Subject: Three-phase core for our 315 kVA transformer

We build oil-filled distribution transformers and want to buy in the core: a three-phase transformer core with its clamps, without coils, 500 a year. We lower our coils on from above, close the core, dry it and hang it under the tank cover. It must open again for repair, with ordinary spanners.

The three coils stand in a row at 244 mm centres and give 7.8 V a turn at 50 Hz. Each weighs 80 kg, rests on the bottom frame and is 340 mm tall, with 10 mm of oil to the core at each end. The bore is oblong, 126 x 240 mm with semicircular ends, and needs at least 2 mm of oil all round. No-load loss should stay under 500 W.

The tank allows 850 x 430 x 720 mm high, and the bare core may weigh 450 kg. These points are fixed:
- tank pins: 28 mm holes, 488 x 342 mm apart
- cover hangers: M10 bolts, 488 mm apart at the front and 544 mm at the rear, on lines 288 mm apart
- upright coil rods: M10, 724 x 259 mm apart
- lead supports: midway between coils on the same 259 mm lines, M8 above and M10 below
- tank earth lead: M8, on top

Everything that carries the core and coils must take twice their weight without yielding. Drying can shrink the insulation by 0.5 mm across the clamps; at least half the clamping force must remain.

The core steel may touch the frame at one place only, which we can disconnect. With that open we test for 100 megohms at 1 kV DC. It all lives in mineral oil, from -25 to 105 °C.

You cut and stack core steel and weld frames. At this volume we won't pay for moulds or hard press tools.

**Design reasoning**

**What 7.8 volts a turn asks for**

Volts a turn are 4.44 x frequency x flux density x net steel area. Grain-oriented steel saturates near 2.0 T, so I work at 1.67 T: 7.8 / (4.44 x 50 x 1.67) = 210 cm² net. At a stacking factor of 0.95 that is about 222 cm² gross.

The three fluxes are 120 degrees apart and sum to zero, so three limbs and two yokes of equal section are enough. Extra return limbs would only add length and mass.

The other load case is lifting. Core and coils weigh about 640 kg, or 6.3 kN. Twice that over four hangers is 3.1 kN each.

**Filling an oblong bore**

After 2 mm of oil and 1.6 mm of binding, the largest plain rectangle that fits the bore is about 178 cm² gross. It would need 2.07 T, which the steel cannot carry. Six sheet widths (115, 105, 95, 85, 75 and 60 mm), piled 215 mm deep, give 222 cm². Only six strip widths have to be slit.

The window is 365 mm high, which leaves 12.5 mm at each end of a centred coil. The sheet is 0.23 mm thick. In 0.30 mm sheet the eddy-current loss would be (0.30 / 0.23)² = 1.7 times as high.

**Corners the flux can cross**

Square butt joints would send flux across the grain, so the corners are mitred at 45 degrees and the centre limb's points sit in V-notches. With only two alternating joint positions, half the sheets bridge each gap, and they would need 1.67 / √2 x 2 = 2.4 T. Six positions 3 mm apart bring this to 1.67 / √2 x 6/5 = 1.42 T. Two sheets go to a step; the steps are drawn as 1.25 mm books. The shifted tips stand out up to 7.5 mm at the corners.

**Squeezing a yoke without drilling it**

Bolts through the yoke are the obvious clamp. A 16 mm hole takes 16 x 215 = 34 cm² of the 222 and lifts the flux density there to 1.98 T. A steel band through the windows would be a shorted turn at up to 7.8 V. So M12 rods pass beyond the yoke ends, 320 mm from the middle, and draw two steel channels together.

Each channel is 50 x 34 x 4 mm and 750 mm long, which reaches the coil rods. At 7 N m a rod pulls 7 / (0.2 x 0.012) = 2.9 kN. Two disc springs under each nut make four a rod, pressed 0.4 mm each, so 1.6 mm of travel is stored against drying.

Between the end rods alone, a channel under an even 5.8 kN would bow 1.9 mm (span 640 mm, I = 49,800 mm⁴) and let go of the middle. A strap over each yoke therefore ties the channels' middles together. It is an endless resin-glass band, 48 mm wide, round two 14 mm bars; M8 studs pull it to 3.1 kN. Steel would be stronger, but the strap lies over the sheet edges, and a worn liner would then make a second earth contact. The total is 5.8 + 3.1 = 8.9 kN, or on average 0.16 MPa over 115 x 488 mm of yoke.

**Lifting past the friction joints**

If the top clamps held the yoke by friction alone, they could lift 2 x 8.9 x 0.17 = 3.0 kN, against 12.6 kN at twice the weight. So six steel tie plates, 32 x 4 mm, run up the limb faces inside the coil bores and hook on bosses welded to the clamps. They stay on the limbs when the top is opened, and the coils pass over them.

Foot bolts stand in line with the outer plates, about 20 mm further out. If the four outer plates take everything, each has 3,140 / (13.5 x 4) = 58 MPa beside its hole. A boss's 9 mm plug weld has 49 MPa in shear.

**Standing a stepped yoke on flat feet**

Only the widest packet reaches down to the pressboard pads on the feet. Densified-wood blocks, cut in steps, carry the other five packets and space the lower clamps 32.5 mm above the pads. The feet are shallow channels, 20 mm high, with the bolt heads inside. At 16 mm they would still cover the heads, but would yield under twice the weight.

**One way to earth**

Pressboard at least 1 mm thick, densified wood and oil gaps separate the stack from the steel frame. One tinned copper strip, 20 x 0.3 mm, enters 40 mm between the top yoke's sheets and ends under an M8 screw on the rear clamp. A second M8 screw at the front takes the tank lead. The rods and tie plates connect the clamps, so paint must be masked off where they seat.

**Making 500 a year**

- Core sheets are slit, notched and sheared: straight cuts and no holes.
- Clamps are sawn from channel, drilled in a jig, welded and painted.
- Feet, brackets, lugs, stiffeners, bosses and tie plates are laser cut; feet and brackets are then bent at an inner radius of one wall.
- Pressboard is cut on steel-rule dies, which need no press tool.
- Blocks are sawn, stepped on a router and drilled.
- The earth strip is laser cut from copper foil, bent and tinned.
- Strap bars are sawn, drilled and tapped. Straps and rod sleeves are wound and cured with resin.
- Studs, bolts, nuts, washers, disc springs and weld nuts are bought to standard sizes; the M12 rods are bought cut to 286 mm.

**Building it lying down**

Fittings are welded to the clamps, which are painted and given their boards. The rear clamps and tie plates lie on the table, and yokes and limbs are laced on them two sheets at a time. The earth strip, front tie plates, rods and front clamps follow, then the straps. The edges of the limbs and bottom yoke are coated with epoxy, except at the top joints, which stay dry so that they can be reopened. The limbs are taped, the feet bolted on, and the core is stood up, tested and earthed.

**Check against the brief**

- Room: met, 750 x 388 x 647.5 mm in 850 x 430 x 720.
- Mass: met, about 400 kg of the 450 allowed. The stack is 51.3 dm³ x 0.95 x 7.65 = 373 kg, and the frame and insulation make up the rest.
- Volts a turn: met, at 1.67 T.
- Coil fit: met. The taped limb is 118.2 x 230.2 mm and has at least 2.6 mm of oil at the tightest shoulder, where 2 is asked; 12.5 mm remains at each coil end, against 10.
- Pins, hangers, coil rods, lead supports and earth lead: met, on the given centres. Pin holes are 28 mm, 488 x 342 mm apart; lug holes 11 mm, 488 and 544 mm apart on lines 288 mm apart; rod holes 11 mm, 724 x 259 mm apart. Lead holes, 9 mm above and 11 mm below, lie midway between coils on the 259 mm lines, and the earth screw is M8.
- Reopening with spanners: met. Rods and straps undo, and the top joints are dry.
- No-load loss: to be tested; I estimate 440 W.
- Twice the weight: met by the feet, to be tested for the rest. Hung at twice the weight, each foot has 2 x 915 N x 83 mm / 740 mm³ = 205 MPa, against a yield of 235. At 16 mm high it would have only 471 mm³, and 322 MPa. Tie plates and plug welds pass in plain pull and shear. The lugs have 22 MPa at their holes, but they pull 31.5 mm out from the web's back and twist the clamp. The clamp's stress from that twist has to be worked out before release, and a test lift must prove the whole path.
- Force after drying: **missed if the straps go slack**, and to be tested. The rod springs alone keep 1 - 0.5 / 1.6 = 69%, but the straps have no springs of their own, and 0.69 x 5.8 / 8.9 leaves 45% of the whole force. Before release the strap studs need disc springs with at least 0.5 mm of travel at each end, free to follow the shrinkage. The stop nuts inside the brackets would block that travel, yet they hold the studs square against a strap that pulls about 5 degrees off their line. Spring size, stud length and another way to guide the studs have to be worked out; the model has no disc springs on the strap studs.
- Single contact: met by the layout; 100 megohms to be tested.
- Oil and temperature: to be tested, chiefly the glues and paint.
- Tooling: met, no moulds or hard press tools.

Two more weak spots stay open. The strap pulls off the channel's axis and twists its middle, so the centre joints are pressed less than the rest; how much less must be calculated before the clamps are released. Lengthwise, only friction holds the stack: 4 x 8.9 x 0.17 = 6 kN, about 1 g with coils, so the core must be blocked for transport. The model has no such blocks, and the buyer has still to be asked what shocks they must take.

design.py (build123d, millimetres) builds the pieces and their assembly, and ends with product, the parts list, where each made piece names the folder of its shop programs. Its other words: bodies: what moves as one, the first standing still; joins: how the copies of a body hold; order: each copy with the way it comes from, and how far; part_of: the larger machine; in_place: wound, tied or threaded where it sits; carries: the load of its use; yearly: how many are made in a year; spec: the ratings, loads, sizes and flows of such a product; tools: tool points with their payload.

FILE: design.py
"""Three-phase, three-limb stacked transformer core with clamps, for a 315 kVA oil-filled transformer."""
from math import acos, atan2, cos, degrees, hypot, radians, sin, tan

from build123d import *


# Stack: 0.23 sheet, 211 cm2 net, 7.8 V a turn at 1.67 T and 50 Hz
PACKETS = [(115, 110), (105, 155), (95, 175), (85, 190), (75, 200), (60, 215)]  # sheet width, depth over the packets
CORE_W, CORE_D = PACKETS[0][0], PACKETS[-1][1]
PITCH, WINDOW_H = 244, 365
SHEET_T = 0.23
LAP_STEPS, LAP_SHIFT, LAP_SHEETS = 6, 3, 2  # step-lap joints: positions, shift and sheets a step
BOOK = 1.25  # each step is drawn as a book of this thickness

# Insulation and binding
STRIP_W, STRIP_T = 32, 1
BOARD_L, BOARD_H = 200, 46  # pressboard behind the clamps, between the tie plates
TAPE_T, TAPE_PITCH, TAPE_LAP = 0.8, 26, 4
OUTER_TAPE_H, CENTRE_TAPE_H = 312, 292

# Tie plates under the face strips hook on the clamps' bosses; they lift the lower frame and earth it
PLATE_T, PLATE_MARGIN = 4, 2  # their insulation stands out by the margin
BOSS_D, BOSS_BORE, BOSS_T, BOSS_PLAY = 18, 9, 3, 0.5  # plug-welded through the bore to the back of the web

M8_HOLE, M10_HOLE, M12_HOLE = 9, 11, 14
CLAMP_L, CLAMP_H, CLAMP_W, CLAMP_T = 750, 50, 34, 4
CLAMP_LIFT = 5  # the upper clamps stand above their yoke's middle
GAUGE = 17  # from the back of the web to the line of flange holes
END_HOLE_X, MID_HOLE_X = 362, PITCH / 2  # for the buyer's coil rods and lead supports
TAG_D, TAG_HOLES = 6, [(314, -18), (327, -12)]
RIB_T, RIB_W, RIB_SNIPE = 4, 28, 3
UPPER_RIB_X, LOWER_RIB_X = 255, 280
LUG_W, LUG_H, LUG_T, LUG_R, LUG_HOLE_Z = 40, 58, 5, 3, 42
FRONT_LUG_X, REAR_LUG_X = PITCH, 272  # the rear upper stiffeners stand under their lugs
ROD_D, ROD_L, ROD_X = 12, 286, 320
SLEEVE_D, SLEEVE_BORE, SLEEVE_GAP = 16, 13, 1  # clear of both webs, so that the stack is the stop
UPPER_SLEEVE_L, LOWER_SLEEVE_L = 195, 220

# Yoke straps
BRACKET_W, BRACKET_H, BRACKET_T = 116, 30, 4
BRACKET_Y, BRACKET_SOLE = 10, 18  # where its legs stand on the flange
LEAN = 15  # its back faces the strap's pull; one lean serves both straps, and lifts the upper one's eyes
STUD_D, STUD_L, STUD_X, STUD_Z = 8, 45, 36, 18
BAR_D, BAR_L, STUD_IN = 14, 90, 13  # each pair of studs screws into a bar, which the strap bends with 140 MPa
TAKE_UP = 6  # free thread between the bar and the stop nuts, which limit the pull and hold the studs square
LINER_W, LINER_T, LINER_FLAT, LINER_ANGLE = 100, 1.5, 113, 58
STRAP_W, STRAP_PLY, STRAP_GAP = 48, 0.8, 0.3  # over the yoke the two plies are drawn with a small gap between them

# Feet
FOOT_L, FOOT_W, FOOT_H, FOOT_T = 388, 48, 20, 4
PIN_HOLE_D, PIN_HOLE_Y = 28, 171  # for the tank's locating pins
PAD_W, PAD_T = 60, 2
BLOCK_W, BOLT_GAUGE, BOLT_L = 40, 20, 70
STEP_PLAY = 1.5  # the blocks run on in steps under the yoke, clear of the packets' faces

# Earthing
EARTH_D, EARTH_L, EARTH_X, EARTH_PROUD = 8, 16, 223, 7
WELD_NUT_FLATS, WELD_NUT_H = 14, 6.5  # DIN 928 M8, under the flanges
SPRING_WASHER = (8.1, 14.8, 2)  # DIN 127 B on the rear screw, pressed flat and without its split
FOIL_W, FOIL_T, FOIL_R = 20, 0.3, 3
FOIL_IN, FOIL_LOOP, FOIL_SPAN, FOIL_OUT = 40, 12, 20, 45  # length between the sheets, height and span of its slack loop, reach

# ISO 4032 and ISO 4035 nuts, ISO 4017 heads and ISO 7089 washers (bore, outside, thickness), by thread
FLATS, NUT_H, THIN_H, HEAD_H = {8: 13, 12: 18}, {8: 6.8, 12: 10.8}, {8: 4, 12: 6}, {8: 5.3, 12: 7.5}
WASHER = {8: (8.4, 16, 1.6), 12: (13, 24, 2.5)}
DISC_BORE, DISC_D, DISC_T = 12.2, 25, 1.5  # DIN 2093 A disc springs, two rim to rim under each M12 nut
DISC_FREE, DISC_TRAVEL = 2.05, 0.4  # pressed to 2.9 kN

# Worked out
RISE = WINDOW_H + CORE_W  # between the yokes' middles
LOW_Z = FOOT_H + PAD_T + CORE_W / 2
MID_Z, TOP_Z = LOW_Z + RISE / 2, LOW_Z + RISE
HIGH_Z = TOP_Z + CLAMP_LIFT
FRAME_Z = (LOW_Z + HIGH_Z) / 2
LAPS = [(step - (LAP_STEPS - 1) / 2) * LAP_SHIFT for step in range(LAP_STEPS)]
LIMB_X = (-PITCH, 0, PITCH)
BOARD_T = STRIP_T + PLATE_T
WEB_Y = CORE_D / 2 + BOARD_T
PLATE_L = HIGH_Z - LOW_Z + BOARD_H
BOLT_Y = WEB_Y + BOLT_GAUGE
BLOCK_H = (CORE_W - CLAMP_H) / 2
TREADS = [(depth / 2 + STEP_PLAY - BOLT_Y, (CORE_W - width) / 2) for (_, depth), (width, _) in zip(PACKETS, PACKETS[1:])]
TREADS += [(-BOLT_GAUGE, BLOCK_H)]  # the inner edge (y, z) of each step of a foot block, from its bolt
NUT_LIFT = WASHER[12][2] + 2 * (DISC_FREE - DISC_TRAVEL)
FOIL_Y, FOIL_Z = PACKETS[-3][1] / 2, PACKETS[-2][0] / 2  # where it enters the yoke, behind the two outer packets
FOIL_DOWN = CLAMP_LIFT + CLAMP_H / 2 - FOIL_Z + FOIL_IN
STRAP_R = CORE_W / 2 + LINER_T + STRAP_PLY  # over the lower ply, from the centre of the yoke's shoulder
BRACKET_PLACE = Pos(0, -BRACKET_Y, CLAMP_H / 2) * Rot(LEAN, 0, 0) * Pos(0, 2 * BRACKET_T, 0)  # on its clamp
BAR_PLACE = BRACKET_PLACE * Pos(0, THIN_H[STUD_D] + TAKE_UP + BAR_D / 2, STUD_Z)
SIDES = (-1, 1)
ON_BASE = (Align.CENTER, Align.CENTER, Align.MIN)
HANGING = (Align.CENTER, Align.CENTER, Align.MAX)


def stack(outline):
    """Books of sheets piled along y; outline(half width, shift) gives a sheet's corners."""
    with BuildPart() as pile:
        for book in range(round(CORE_D / BOOK)):
            start = book * BOOK - CORE_D / 2
            width = next(w for w, depth in PACKETS if abs(2 * start + BOOK) < depth)
            with BuildSketch(Plane.XZ.offset(start)):
                Polygon(*outline(width / 2, LAPS[book % LAP_STEPS]), align=None)
        extrude(amount=BOOK)
    return pile.part


def make_outer_limb():
    end = RISE / 2
    return stack(lambda h, s: [(h, -end - h - s), (h, end + h - s), (-h, end - h - s), (-h, -end + h - s)])


def make_centre_limb():
    end = RISE / 2
    return stack(lambda h, s: [(h, end - h + s), (s, end), (-h, end - h - s), (-h, h - end - s), (-s, -end), (h, h - end + s)])


def make_bottom_yoke():
    """Mitred at both ends, with the V-notch toward -z."""
    return stack(lambda h, s: [(s + h - PITCH, -h), (s - h, -h), (s, 0), (s + h, -h), (s - h + PITCH, -h), (s + h + PITCH, h), (s - h - PITCH, h)])


def make_top_yoke():
    with BuildPart() as yoke:
        add(make_bottom_yoke())
        with Locations((EARTH_X, FOIL_Y + FOIL_T / 2, FOIL_Z)):  # nothing is cut here, the sheets part round the earth strip
            Box(FOIL_W + 1, FOIL_T, FOIL_IN + 1, align=HANGING, mode=Mode.SUBTRACT)
    return yoke.part


def binding(height):
    """Tape drawn tight over the packets' corners and the face strips; each turn laps the last."""
    quarter = [(w / 2, d / 2) for w, d in PACKETS] + [(STRIP_W / 2, WEB_Y + STRIP_T)]
    half = [(x, -y) for x, y in reversed(quarter)] + quarter
    with BuildSketch() as limb:
        Polygon(*half, *[(-x, -y) for x, y in half], align=None)
    reach, climb = WEB_Y + STRIP_T + 2 * TAPE_T, TAPE_PITCH / 2
    with BuildPart() as tape:
        for side in SIDES:  # the laps climb half a pitch along each side
            with BuildSketch(Plane.YZ):
                with Locations(*[(0, turn * TAPE_PITCH + side * climb / 2) for turn in range(1, height // TAPE_PITCH)]):
                    lift = side * climb / 2
                    Polygon((-reach, -lift), (reach, lift), (reach, lift + TAPE_LAP), (-reach, TAPE_LAP - lift), align=None)
            extrude(amount=side * CORE_W)
        for plies, mode in ((2, Mode.INTERSECT), (1, Mode.ADD)):
            with BuildSketch():
                offset(limb.sketch, plies * TAPE_T, kind=Kind.INTERSECTION)
            extrude(amount=height, mode=mode)
        extrude(limb.sketch, height, mode=Mode.SUBTRACT)
    return tape.part


def make_outer_binding():
    return binding(OUTER_TAPE_H)


def make_centre_binding():
    return binding(CENTRE_TAPE_H)


def board(length, width, thickness):
    with BuildPart() as sheet:
        Box(length, width, thickness, align=ON_BASE)
    return sheet.part


def make_face_strip():
    return board(STRIP_W, HIGH_Z - LOW_Z - CLAMP_H - 2, STRIP_T)  # ends 1 short of each clamp


def make_plate_insulation():
    return board(STRIP_W + 2 * PLATE_MARGIN, PLATE_L + 2 * PLATE_MARGIN, STRIP_T)


def make_tie_plate():
    with BuildPart() as plate:
        Box(STRIP_W, PLATE_L, PLATE_T, align=ON_BASE)
        fillet(plate.edges().filter_by(Axis.Z), PLATE_T)
        with GridLocations(0, HIGH_Z - LOW_Z - BOSS_PLAY, 1, 2):  # the bosses bear on the holes' outer sides
            Hole((BOSS_D + BOSS_PLAY) / 2)
    return plate.part


def make_clamp_insulation():
    return board(BOARD_H, BOARD_L, BOARD_T)  # level with the tie plates


def make_foot_pad():
    with BuildPart() as pad:
        Box(PAD_W, 2 * BOLT_Y + BLOCK_W, PAD_T, align=ON_BASE)
        with GridLocations(0, 2 * BOLT_Y, 1, 2):
            Hole(M12_HOLE / 2)
    return pad.part


def pair(x, d, gauge=GAUGE):
    return [(side * x, -gauge, d) for side in SIDES]


# Holes (x, y, d) of the top flange (1) and the bottom flange (-1)
END_HOLES = pair(END_HOLE_X, M10_HOLE)
UPPER_HOLES = {1: END_HOLES + pair(MID_HOLE_X, M8_HOLE) + [(-EARTH_X, -GAUGE, M8_HOLE)], -1: END_HOLES}
LOWER_HOLES = {1: END_HOLES + pair(MID_HOLE_X, M10_HOLE) + [(x, y, TAG_D) for x, y in TAG_HOLES],
               -1: END_HOLES + pair(MID_HOLE_X, M10_HOLE) + pair(PITCH, M12_HOLE, BOLT_GAUGE)}


def channel(flange_holes):
    """Along x, the back of its web at y = 0 and its flanges toward -y."""
    with BuildPart() as beam:
        with BuildSketch(Plane.YZ):
            Rectangle(CLAMP_W, CLAMP_H, align=(Align.MAX, Align.CENTER))
            with Locations((-CLAMP_T, 0)):
                Rectangle(CLAMP_W, CLAMP_H - 2 * CLAMP_T, align=(Align.MAX, Align.CENTER), mode=Mode.SUBTRACT)
        extrude(amount=CLAMP_L / 2, both=True)
        with Locations(Plane.XZ), GridLocations(2 * ROD_X, 0, 2, 1):
            Hole(M12_HOLE / 2)
        for flange, holes in flange_holes.items():
            for x, y, d in holes:
                with Locations((x, y, flange * CLAMP_H / 2)):
                    Hole(d / 2, CLAMP_T)
    return beam.part


def make_upper_clamp():
    return channel(UPPER_HOLES)


def make_lower_clamp():
    return channel(LOWER_HOLES)


def make_stiffener():
    with BuildPart() as rib:
        with BuildSketch() as plate:
            Rectangle(RIB_W, CLAMP_H - 2 * CLAMP_T - 1, align=(Align.MIN, Align.CENTER))  # 0.5 of root gap at each flange
            chamfer(plate.vertices().group_by(Axis.X)[0], RIB_SNIPE)
        extrude(amount=RIB_T / 2, both=True)
    return rib.part


def make_lug():
    with BuildPart() as lug:
        with BuildSketch() as plate:
            Rectangle(LUG_W, LUG_H, align=(Align.CENTER, Align.MIN))
            fillet(plate.vertices().group_by(Axis.Y)[-1], LUG_R)
            with Locations((0, LUG_HOLE_Z)):
                Circle(M10_HOLE / 2, mode=Mode.SUBTRACT)  # for a shackle or the cover's M10 hanger bolt, ISO 273
        extrude(amount=LUG_T)
    return lug.part


def bent_u(width, leg, wall):
    """A U with its back on y = 0 and its legs toward -y, bent at an inner radius of one wall."""
    with BuildSketch() as section:
        for inset, mode in ((0, Mode.ADD), (wall, Mode.SUBTRACT)):
            with Locations((0, -inset)):
                Rectangle(width - 2 * inset, leg, align=(Align.CENTER, Align.MAX), mode=mode)
        fillet(section.vertices().group_by(Axis.Y)[-2], wall)
        fillet(section.vertices().group_by(Axis.Y)[-1], 2 * wall)
    return section.sketch


def bracket_leg():
    """A leg's corners (from the end of its bend, height): on the leaning bracket its sole is level and its tip upright."""
    toe, lift = BRACKET_SOLE * cos(radians(LEAN)), BRACKET_SOLE * sin(radians(LEAN))
    return [(0, 0), (toe, lift), (toe - (BRACKET_H - lift) * tan(radians(LEAN)), BRACKET_H)]


def make_strap_bracket():
    with BuildPart() as bracket:
        extrude(bent_u(BRACKET_W, BRACKET_SOLE + 2 * BRACKET_T, BRACKET_T), BRACKET_H, dir=(0, 0, 1))
        with BuildSketch(Plane.YZ):
            Polygon((0, 0), *[(-2 * BRACKET_T - run, z) for run, z in bracket_leg()], (0, BRACKET_H), align=None)
        extrude(amount=BRACKET_W, both=True, mode=Mode.INTERSECT)
        with Locations(Pos(0, 0, STUD_Z) * Rot(90, 0, 0)), GridLocations(2 * STUD_X, 0, 2, 1):
            Hole(M8_HOLE / 2)
    return bracket.part


def make_foot():
    with BuildPart() as foot:
        with BuildSketch(Plane.XZ):
            add(bent_u(FOOT_W, FOOT_H, FOOT_T))
        extrude(amount=FOOT_L / 2, both=True)
        for y, d in ((BOLT_Y, M12_HOLE), (PIN_HOLE_Y, PIN_HOLE_D)):
            with GridLocations(0, 2 * y, 1, 2):
                Hole(d / 2)
    return foot.part


def make_foot_block():
    with BuildPart() as block:
        with BuildSketch(Plane.YZ):
            for y, z in TREADS:
                with Locations((y, 0)):
                    Rectangle(BLOCK_W / 2 - y, z, align=Align.MIN)
        extrude(amount=BLOCK_W / 2, both=True)
        Hole(M12_HOLE / 2)
    return block.part


def ring(bore, outside, length):
    with BuildPart() as tube:
        Cylinder(outside / 2, length, align=ON_BASE)
        Hole(bore / 2)
    return tube.part


def make_clamp_boss():
    return ring(BOSS_BORE, BOSS_D, BOSS_T)


def make_upper_sleeve():
    return ring(SLEEVE_BORE, SLEEVE_D, UPPER_SLEEVE_L)


def make_lower_sleeve():
    return ring(SLEEVE_BORE, SLEEVE_D, LOWER_SLEEVE_L)


def shoulder(radius, angle, centre=(LINER_FLAT / 2, 0)):
    """A point (y, z) round the yoke's shoulder, at an angle from upright."""
    return centre[0] + radius * sin(radians(angle)), centre[1] + radius * cos(radians(angle))


def make_strap_liner():
    inner, outer = CORE_W / 2, CORE_W / 2 + LINER_T
    with BuildPart() as liner:
        with BuildSketch(Plane.YZ):
            with BuildLine():
                for radius in (inner, outer):
                    Line((0, radius), shoulder(radius, 0))
                    RadiusArc(shoulder(radius, 0), shoulder(radius, LINER_ANGLE), radius)
                Line(shoulder(inner, LINER_ANGLE), shoulder(outer, LINER_ANGLE))
                mirror(about=Plane.YZ)
            make_face()
        extrude(amount=LINER_W / 2, both=True)
    return liner.part


def yoke_strap(lift):
    eye = (WEB_Y - BAR_PLACE.position.Y, lift + BAR_PLACE.position.Z)
    out, up = eye[0] - LINER_FLAT / 2, eye[1]
    wrap, leaves = [degrees(atan2(out, up) - acos(radius / hypot(out, up)))  # where the plies lift off the shoulder
                    for radius in (STRAP_R + BAR_D / 2, STRAP_R + STRAP_GAP - BAR_D / 2)]
    with BuildPart() as strap:
        for ply, mode in ((STRAP_PLY, Mode.ADD), (0, Mode.SUBTRACT)):
            loop = BAR_D / 2 + ply
            below, above = shoulder(-loop, wrap, eye), shoulder(loop, max(leaves, 0), eye)
            with BuildSketch(Plane.YZ):
                with BuildLine():
                    ThreePointArc(below, shoulder(loop, 90, eye), above)
                    for radius, angle, end in ((STRAP_R - ply, wrap, below), (STRAP_R + STRAP_GAP + ply, leaves, above)):
                        if angle > 0:
                            Line((0, radius), shoulder(radius, 0))
                            RadiusArc(shoulder(radius, 0), shoulder(radius, angle), radius)
                            Line(shoulder(radius, angle), end)
                        else:  # straight from bar to bar
                            Line((0, end[1]), end)
                    mirror(about=Plane.YZ)
                make_face()
            extrude(amount=STRAP_W / 2, both=True, mode=mode)
    return strap.part


def make_lower_strap():
    return yoke_strap(0)


def make_upper_strap():
    return yoke_strap(CLAMP_LIFT)


def make_strap_bar():
    with BuildPart() as bar:
        Cylinder(BAR_D / 2, BAR_L, rotation=(0, 90, 0))
        with Locations(Plane.XZ), GridLocations(2 * STUD_X, 0, 2, 1):
            Hole(STUD_D / 2)  # tapped M8
    return bar.part


def foil_path():
    """The earth strip's middle line: from its screw, over the slack loop and down between the sheets."""
    with BuildLine(Plane.YZ) as path:
        mid = FOIL_T / 2
        FilletPolyline((FOIL_OUT, mid), (FOIL_SPAN, mid), (FOIL_SPAN, FOIL_LOOP), (mid, FOIL_LOOP), (mid, -FOIL_DOWN), radius=FOIL_R + mid)
    return path.wire()


def make_earth_strip():
    path = foil_path()
    with BuildPart() as strip:
        with BuildSketch(Plane.XZ.offset(-FOIL_OUT)):
            Rectangle(FOIL_W, FOIL_T, align=(Align.CENTER, Align.MIN))
        sweep(path=path)
        with Locations((0, WEB_Y + GAUGE - FOIL_Y)):
            Hole(M8_HOLE / 2)
    return strip.part


def hexagon(flats, height):
    with BuildPart() as blank:
        Cylinder(flats * 0.6, height, align=ON_BASE)
        chamfer(blank.edges().filter_by(GeomType.CIRCLE), flats * 0.11)
        with BuildSketch():
            RegularPolygon(flats / 2, 6, major_radius=False)
        extrude(amount=height, mode=Mode.INTERSECT)
    return blank.part


def make_nut(d, height):
    with BuildPart() as nut:
        add(hexagon(FLATS[d], height))
        Hole(d / 2)
    return nut.part


def make_weld_nut():
    with BuildPart() as nut:
        Box(WELD_NUT_FLATS, WELD_NUT_FLATS, WELD_NUT_H, align=ON_BASE)
        Hole(EARTH_D / 2)
    return nut.part


def make_bolt(d, length):
    with BuildPart() as bolt:
        add(hexagon(FLATS[d], HEAD_H[d]))
        Cylinder(d / 2, length, align=HANGING)
    return bolt.part


def make_washer(d):
    return ring(*WASHER[d])


def make_spring_washer():
    return ring(*SPRING_WASHER)


def make_disc_spring():
    high = DISC_FREE - DISC_TRAVEL
    with BuildPart() as disc:
        with BuildSketch(Plane.XZ):
            Polygon((DISC_D / 2, 0), (DISC_D / 2, DISC_T), (DISC_BORE / 2, high), (DISC_BORE / 2, high - DISC_T), align=None)
        revolve(axis=Axis.Z)
    return disc.part


def make_rod(d, length):
    with BuildPart() as rod:
        Cylinder(d / 2, length, align=HANGING)
    return rod.part


if __name__ == "__main__":
    turns = [Rot(0, 0, 0), Rot(0, 0, 180)]  # front, rear
    outward, inward, over = Rot(90, 0, 0), Rot(-90, 0, 0), Rot(0, 180, 0)
    lower, upper = [[Pos(0, 0, z) * turn * Pos(0, -WEB_Y, 0) for turn in turns] for z in (LOW_Z, HIGH_Z)]
    yokes = [Pos(0, 0, LOW_Z) * over, Pos(0, 0, TOP_Z)]
    limb_faces = [Pos(x, 0, FRAME_Z) * turn * Pos(0, -CORE_D / 2, 0) * outward for x in LIMB_X for turn in turns]
    strapped = [place * over for place in lower] + upper
    ribs = [clamp * Pos(side * x, -CLAMP_T, 0) * Rot(90, -90, 0)
            for clamp, x in zip(lower + upper, (LOWER_RIB_X, LOWER_RIB_X, UPPER_RIB_X, REAR_LUG_X)) for side in SIDES]
    lugs = [clamp * Pos(side * x, LUG_T - CLAMP_W, CLAMP_H / 2) * outward for clamp, x in zip(upper, (FRONT_LUG_X, REAR_LUG_X)) for side in SIDES]
    feet = [Pos(side * PITCH, 0, FOOT_H) for side in SIDES]
    blocks = [foot * turn * Pos(0, BOLT_Y, PAD_T) for foot in feet for turn in reversed(turns)]
    seats = [Pos(side * ROD_X, 0, z) * turn * Pos(0, -WEB_Y - CLAMP_T, 0) * outward for z in (LOW_Z, HIGH_Z) for side in SIDES for turn in turns]
    seats += [block * Pos(0, 0, BLOCK_H + CLAMP_T) for block in blocks]
    studs = [clamp * BRACKET_PLACE * Pos(side * STUD_X, -BRACKET_T, STUD_Z) * outward for clamp in strapped for side in SIDES]
    terminal, earth = [clamp * Pos(-EARTH_X, -GAUGE, CLAMP_H / 2) for clamp in upper]
    tape_z = FRAME_Z - OUTER_TAPE_H / 2

    limb, tape, strip, insulation = make_outer_limb(), make_outer_binding(), make_face_strip(), make_clamp_insulation()
    plate, plate_insulation, boss = make_tie_plate(), make_plate_insulation(), make_clamp_boss()
    lower_clamp, upper_clamp, stiffener, lug = make_lower_clamp(), make_upper_clamp(), make_stiffener(), make_lug()
    bracket, liner, bar, stud = make_strap_bracket(), make_strap_liner(), make_strap_bar(), make_rod(STUD_D, STUD_L)
    rod, lower_sleeve, upper_sleeve = make_rod(ROD_D, ROD_L), make_lower_sleeve(), make_upper_sleeve()
    foot, pad, block, bolt = make_foot(), make_foot_pad(), make_foot_block(), make_bolt(ROD_D, BOLT_L)
    washer12, nut12, thin12, disc = make_washer(12), make_nut(12, NUT_H[12]), make_nut(12, THIN_H[12]), make_disc_spring()
    washer8, nut8, thin8 = make_washer(8), make_nut(8, NUT_H[8]), make_nut(8, THIN_H[8])
    screw, weld_nut = make_bolt(EARTH_D, EARTH_L), make_weld_nut()

    assembly = Compound(children=[
        yokes[0] * make_bottom_yoke(),  # Bottom yoke-1
        yokes[1] * make_top_yoke(),  # Top yoke-1
        Pos(-PITCH, 0, MID_Z) * over * limb,  # Outer limb-1
        Pos(PITCH, 0, MID_Z) * limb,  # Outer limb-2
        Pos(0, 0, MID_Z) * make_centre_limb(),  # Centre limb-1
        *[place * plate_insulation for place in limb_faces],  # Plate insulation
        *[place * Pos(0, 0, STRIP_T) * plate for place in limb_faces],  # Tie plate
        *[place * Pos(0, 0, BOARD_T) * strip for place in limb_faces],  # Face strip
        *[Pos(side * PITCH, 0, tape_z) * tape for side in SIDES],  # Outer binding
        Pos(0, 0, tape_z) * make_centre_binding(),  # Centre binding-1
        *[place * Pos(side * PITCH / 2, 0, 0) * Rot(-90, 0, 90) * insulation for place in lower + upper for side in SIDES],  # Clamp insulation
        *[place * lower_clamp for place in lower],  # Lower clamp
        *[place * upper_clamp for place in upper],  # Upper clamp
        *[place * Pos(x, 0, 0) * inward * boss for place in lower + upper for x in LIMB_X],  # Clamp boss
        *[place * stiffener for place in ribs],  # Stiffener
        *[place * lug for place in lugs],  # Lug
        *[place * BRACKET_PLACE * bracket for place in strapped],  # Strap bracket
        *[place * liner for place in yokes],  # Strap liner
        yokes[0] * make_lower_strap(),  # Lower strap-1
        yokes[1] * make_upper_strap(),  # Upper strap-1
        *[place * BAR_PLACE * bar for place in strapped],  # Strap bar
        *[place * BAR_PLACE * Pos(side * STUD_X, STUD_IN - BAR_D / 2, 0) * inward * stud for place in strapped for side in SIDES],  # Strap stud
        *[Pos(side * ROD_X, -ROD_L / 2, z) * outward * rod for z in (LOW_Z, HIGH_Z) for side in SIDES],  # Tie rod
        *[lower[0] * Pos(side * ROD_X, SLEEVE_GAP, (ROD_D - SLEEVE_BORE) / 2) * inward * lower_sleeve for side in SIDES],  # Lower sleeve
        *[upper[0] * Pos(side * ROD_X, SLEEVE_GAP, (ROD_D - SLEEVE_BORE) / 2) * inward * upper_sleeve for side in SIDES],  # Upper sleeve
        *[place * foot for place in feet],  # Foot
        *[place * pad for place in feet],  # Foot pad
        *[place * block for place in blocks],  # Foot block
        *[place * Pos(0, 0, -PAD_T - FOOT_T) * over * bolt for place in blocks],  # Foot bolt
        *[place * washer12 for place in seats],  # Washer M12
        *[place * Pos(0, 0, WASHER[12][2] + DISC_FREE - DISC_TRAVEL) * flip * disc for flip in (over, Rot()) for place in seats],  # Disc spring
        *[place * Pos(0, 0, NUT_LIFT) * nut12 for place in seats],  # Nut M12
        *[place * Pos(0, 0, NUT_LIFT + NUT_H[12]) * thin12 for place in seats],  # Lock nut M12
        *[place * Pos(0, 0, -BRACKET_T) * over * thin8 for place in studs],  # Stop nut M8
        *[place * washer8 for place in studs],  # Washer M8
        *[place * Pos(0, 0, WASHER[8][2] + lift) * nut8 for lift in (0, NUT_H[8]) for place in studs],  # Nut M8
        Pos(EARTH_X, FOIL_Y, HIGH_Z + CLAMP_H / 2) * make_earth_strip(),  # Earth strip-1
        earth * Pos(0, 0, FOIL_T) * washer8,  # Earth washer-1
        earth * Pos(0, 0, FOIL_T + WASHER[8][2]) * make_spring_washer(),  # Earth spring washer-1
        earth * Pos(0, 0, FOIL_T + WASHER[8][2] + SPRING_WASHER[2]) * screw,  # Earth screw-1
        terminal * Pos(0, 0, EARTH_PROUD) * screw,  # Earth screw-2
        *[place * Pos(0, 0, -CLAMP_T) * over * weld_nut for place in (terminal, earth)],  # Earth nut
    ])


def copies(name, first, last):
    return [f"{name}-{n}" for n in range(first, last + 1)]


def share(name, count, i):
    """The i-th set of count copies."""
    return copies(name, count * i + 1, count * (i + 1))


def put(names, way, travel):
    return {"put": names, "from": way, "travel": travel}


def sprung(seats):
    """What goes on these M12 seats, in turn: washers, two layers of disc springs, nuts and lock nuts."""
    layers = (("Washer M12", 0), ("Disc spring", 0), ("Disc spring", 12), ("Nut M12", 0), ("Lock nut M12", 0))
    return [[f"{name}-{n + more}" for n in seats] for name, more in layers]


def fittings(i):
    """What is welded to the i-th clamp."""
    steps = [put(share("Stiffener", 2, i), OUT[i % 2], 40), put(share("Clamp boss", 3, i), OUT[1 - i % 2], 20),
             put(share("Strap bracket", 1, i), (DOWN, UP)[i // 2], 20)]
    return steps if i < 2 else [put(share("Earth nut", 1, i - 2), OUT[i % 2], 40), *steps, put(share("Lug", 2, i - 2), UP, 20)]


def anchor(i):
    """The studs go through the i-th bracket and their stop nuts into the bar; washers, nuts and lock nuts follow."""
    way = [0, SIDES[i % 2] * cos(radians(LEAN)), -SIDES[i // 2] * sin(radians(LEAN))]
    return [put(share("Stop nut M8", 2, i), (DOWN, UP)[i // 2], 30),
            *[put(share(name, 2, n), way, 50) for name, n in (("Strap stud", i), ("Washer M8", i), ("Nut M8", i), ("Nut M8", i + 4))]]


UP, DOWN, FRONT, REAR = [0, 0, 1], [0, 0, -1], [0, -1, 0], [0, 1, 0]
OUT = (FRONT, REAR)
LIMBS = ["Outer limb-1", "Centre limb-1", "Outer limb-2"]
BINDINGS = ["Outer binding-1", "Centre binding-1", "Outer binding-2"]
STRAPS = {strap: share("Strap bar", 2, i) + share("Strap liner", 1, i) for i, strap in enumerate(("Lower strap-1", "Upper strap-1"))}
SLEEVES = dict(zip(copies("Tie rod", 1, 4), copies("Lower sleeve", 1, 2) + copies("Upper sleeve", 1, 2)))
CLAMPS = copies("Lower clamp", 1, 2) + copies("Upper clamp", 1, 2)
PLATES = copies("Tie plate", 1, 6)
LUGS = copies("Lug", 1, 4)

CORE_STEEL = {"material": "grain-oriented electrical steel", "finish": "#57514d steel"}
PAINTED = {"material": "mild steel S235", "finish": "#b4b9bc paint"}
PRESSBOARD = {"material": "pressboard", "finish": "#c99c78 card"}
GLASS_TAPE = {"material": "insulation winding", "finish": "#dcdcec plastic"}
GLASS_BAND = {"material": "insulation winding", "finish": "#ddd2a8 plastic"}
PAPER_TUBE = {"material": "insulation winding", "finish": "#c68d5c card"}
MADE = {"Bottom yoke": CORE_STEEL, "Top yoke": CORE_STEEL, "Outer limb": CORE_STEEL, "Centre limb": CORE_STEEL,
        "Lower clamp": PAINTED, "Upper clamp": PAINTED, "Clamp boss": PAINTED, "Stiffener": PAINTED, "Lug": PAINTED, "Strap bracket": PAINTED, "Foot": PAINTED,
        "Face strip": PRESSBOARD, "Clamp insulation": PRESSBOARD, "Plate insulation": PRESSBOARD, "Foot pad": PRESSBOARD, "Strap liner": PRESSBOARD,
        "Outer binding": GLASS_TAPE, "Centre binding": GLASS_TAPE, "Lower strap": GLASS_BAND, "Upper strap": GLASS_BAND,
        "Lower sleeve": PAPER_TUBE, "Upper sleeve": PAPER_TUBE,
        "Tie plate": {**PAINTED, "finish": "#57514d paint"},
        "Strap bar": {"material": "steel C45", "finish": "blackened steel"},
        "Foot block": {"material": "densified wood", "finish": "#b3835f wood"},
        "Earth strip": {"material": "copper ETP", "finish": "tin"}}

product = {
    "name": "Three-phase transformer core with clamps",
    "yearly": 500,
    "part_of": "oil-filled distribution transformer",
    "pieces": {
        **{name: {"folder": name.lower().replace(" ", "_"), **kind} for name, kind in MADE.items()},
        "Tie rod": {"bought": f"ROD M{ROD_D}x{ROD_L}", "finish": "blackened steel"},
        "Strap stud": {"bought": f"ROD M{STUD_D}x{STUD_L}", "finish": "blackened steel"},
        "Foot bolt": {"bought": f"ISO4017 M{ROD_D}x{BOLT_L}", "finish": "blackened steel"},
        **{f"Washer M{d}": {"bought": f"ISO7089 M{d}", "finish": "blackened steel"} for d in FLATS},
        **{f"Nut M{d}": {"bought": f"ISO4032 M{d}", "finish": "blackened steel"} for d in FLATS},
        "Lock nut M12": {"bought": f"ISO4035 M{ROD_D}", "finish": "blackened steel"},
        "Stop nut M8": {"bought": f"ISO4035 M{STUD_D}", "finish": "blackened steel"},
        "Disc spring": {"bought": "disc spring 25 x 12.2 x 1.5 to DIN 2093 A, 2.05 high, fitted at 1.65", "material": "spring steel 51CrV4", "finish": "blackened steel", "grams": 4.4},
        "Earth washer": {"bought": f"ISO7089 M{EARTH_D}", "finish": "zinc steel"},
        "Earth screw": {"bought": f"ISO4017 M{EARTH_D}x{EARTH_L}", "finish": "zinc steel"},  # the front one stands open for the tank's earth lead and its washers
        "Earth spring washer": {"bought": "spring lock washer M8, DIN 127 B, 8.1 x 14.8 x 2", "material": "zinc steel", "finish": "zinc steel", "grams": 1.6},
        "Earth nut": {"bought": "square weld nut M8, DIN 928", **PAINTED, "grams": 7,
                      "threads": [{"male": False, "d": EARTH_D, "pitch": 1.25, "from": [0, 0, 0], "to": [0, 0, WELD_NUT_H]}]},
    },
    "bodies": {"core": []},
    "joins": [
        *[[name, clamp, "weld"] for i, clamp in enumerate(CLAMPS) for step in fittings(i) for name in step["put"]],  # MAG, in a jig
        *[[limb, "Bottom yoke-1", "glue"] for limb in LIMBS],  # epoxy on the sheets' edges, across the mitres; the top laps stay dry, and open for the coils
        *[[tape, limb, "glue"] for tape, limb in zip(BINDINGS, LIMBS)],  # wound tight, and glued at its ends
        *[[f"{name}-{n}", plate, "glue"] for n, plate in enumerate(PLATES, 1) for name in ("Plate insulation", "Face strip")],  # epoxy, on the bench
        *[[name, clamp, "glue"] for i, clamp in enumerate(CLAMPS) for name in share("Clamp insulation", 2, i)],  # epoxy, after painting
        *[[strap, name, "glue"] for strap, inlays in STRAPS.items() for name in inlays],  # the band's resin cures on its bars and its liner
        *[[sleeve, rod, "rests"] for rod, sleeve in SLEEVES.items()],  # lies loose on its rod, and the webs keep it from coming off
    ],
    "order": [
        *[{"group": clamp, "steps": [{"put": [clamp]}, *fittings(i), put(share("Clamp insulation", 2, i), OUT[1 - i % 2], 20)]} for i, clamp in enumerate(CLAMPS)],
        *[{"group": plate, "steps": [{"put": [plate]}, put(share("Plate insulation", 1, i), OUT[1 - i % 2], 20), put(share("Face strip", 1, i), OUT[i % 2], 20)]}
          for i, plate in enumerate(PLATES)],
        *[{"group": strap, "steps": [{"put": inlays[:2]}, {"put": [strap], "in_place": "wound"}, put(inlays[2:], way, 40)]}
          for (strap, inlays), way in zip(STRAPS.items(), (UP, DOWN))],
        *[{"group": rod, "steps": [{"put": [rod]}, put([sleeve], FRONT, ROD_L)]} for rod, sleeve in SLEEVES.items()],
        {"put": ["Bottom yoke-1"]},  # all five stacks grow together, two sheets at a time, flat on the rear clamps and tie plates
        {"put": LIMBS, "in_place": "laced"},
        {"put": ["Top yoke-1"], "in_place": "laced"},
        put(["Earth strip-1"], UP, 80),
        *[put([f"@{plate}"], OUT[i % 2], 20) for i, plate in enumerate(PLATES)],
        *[put([f"@{clamp}"], REAR, 50) for clamp in CLAMPS[1::2]],
        *[put([f"@{rod}"], FRONT, 50) for rod in SLEEVES],
        *[put([f"@{clamp}"], FRONT, 50) for clamp in CLAMPS[::2]],
        *[put(names, way, 40) for n, way in enumerate(OUT, 1) for names in sprung(range(n, 9, 2))],  # 7 N m for 2.9 kN a rod; the nut is held while it is locked
        put(["@Lower strap-1"], DOWN, 40),
        put(["@Upper strap-1"], UP, 40),
        *[step for i in range(len(CLAMPS)) for step in anchor(i)],  # 2.5 N m for 3.1 kN a strap; then the stop nuts are run up, and the nuts tightened on them
        {"put": BINDINGS, "in_place": "wound"},  # the edges are coated just before this, with the core still flat, not stack by stack
        put(copies("Foot block", 1, 4), DOWN, 50),
        put(copies("Foot pad", 1, 2), DOWN, 30),
        put(copies("Foot", 1, 2), DOWN, 30),
        put(copies("Foot bolt", 1, 4), DOWN, 90),
        *[{"put": names, "path": [[0, 0, lift], [0, side * 40, 0]]}  # in between the flanges, 7 N m; then the core is stood up
          for n, side in enumerate(SIDES, 9) for names, lift in zip(sprung((n, n + 2)), (30, 28, 26, 23, 13))],
        put(["Earth washer-1"], UP, 30),
        put(["Earth spring washer-1"], UP, 30),
        put(copies("Earth screw", 1, 2), UP, 30),
    ],
    "carries": [{"on": CLAMPS[:2], "newtons": 2400}],  # three coil sets of 80 kg, on the buyer's end blocks
    "spec": {"volts": 11000, "amps": 16.5, "hz": 50, "ka": 10.5, "bil_kv": 75, "cooling": "ONAN",  # of the finished transformer; ka on its 433 V side
             "watts_lost": 440, "size": [CLAMP_L, FOOT_L, HIGH_Z + CLAMP_H / 2 + LUG_H], "grams": 400000,
             "celsius": [-25, 105], "use": "fixed, in mineral oil",
             "loads": [{"on": lug, "newtons": 1600, "way": UP} for lug in LUGS],  # core and coils, hung by all four
             "mates": [["Earth nut-1", f"M{EARTH_D}"], *[[foot, f"holes {2 * PIN_HOLE_Y}"] for foot in copies("Foot", 1, 2)],
                       *[[clamp, f"holes {2 * END_HOLE_X}"] for clamp in CLAMPS], *[[lug, f"hanger bolt hole {M10_HOLE}, clears M10"] for lug in LUGS],
                       *[[tape, "coil seat"] for tape in BINDINGS]],
             "swap": {"pull": UP, "grip": "Lug-1", "live": False, "tools": True}},
}
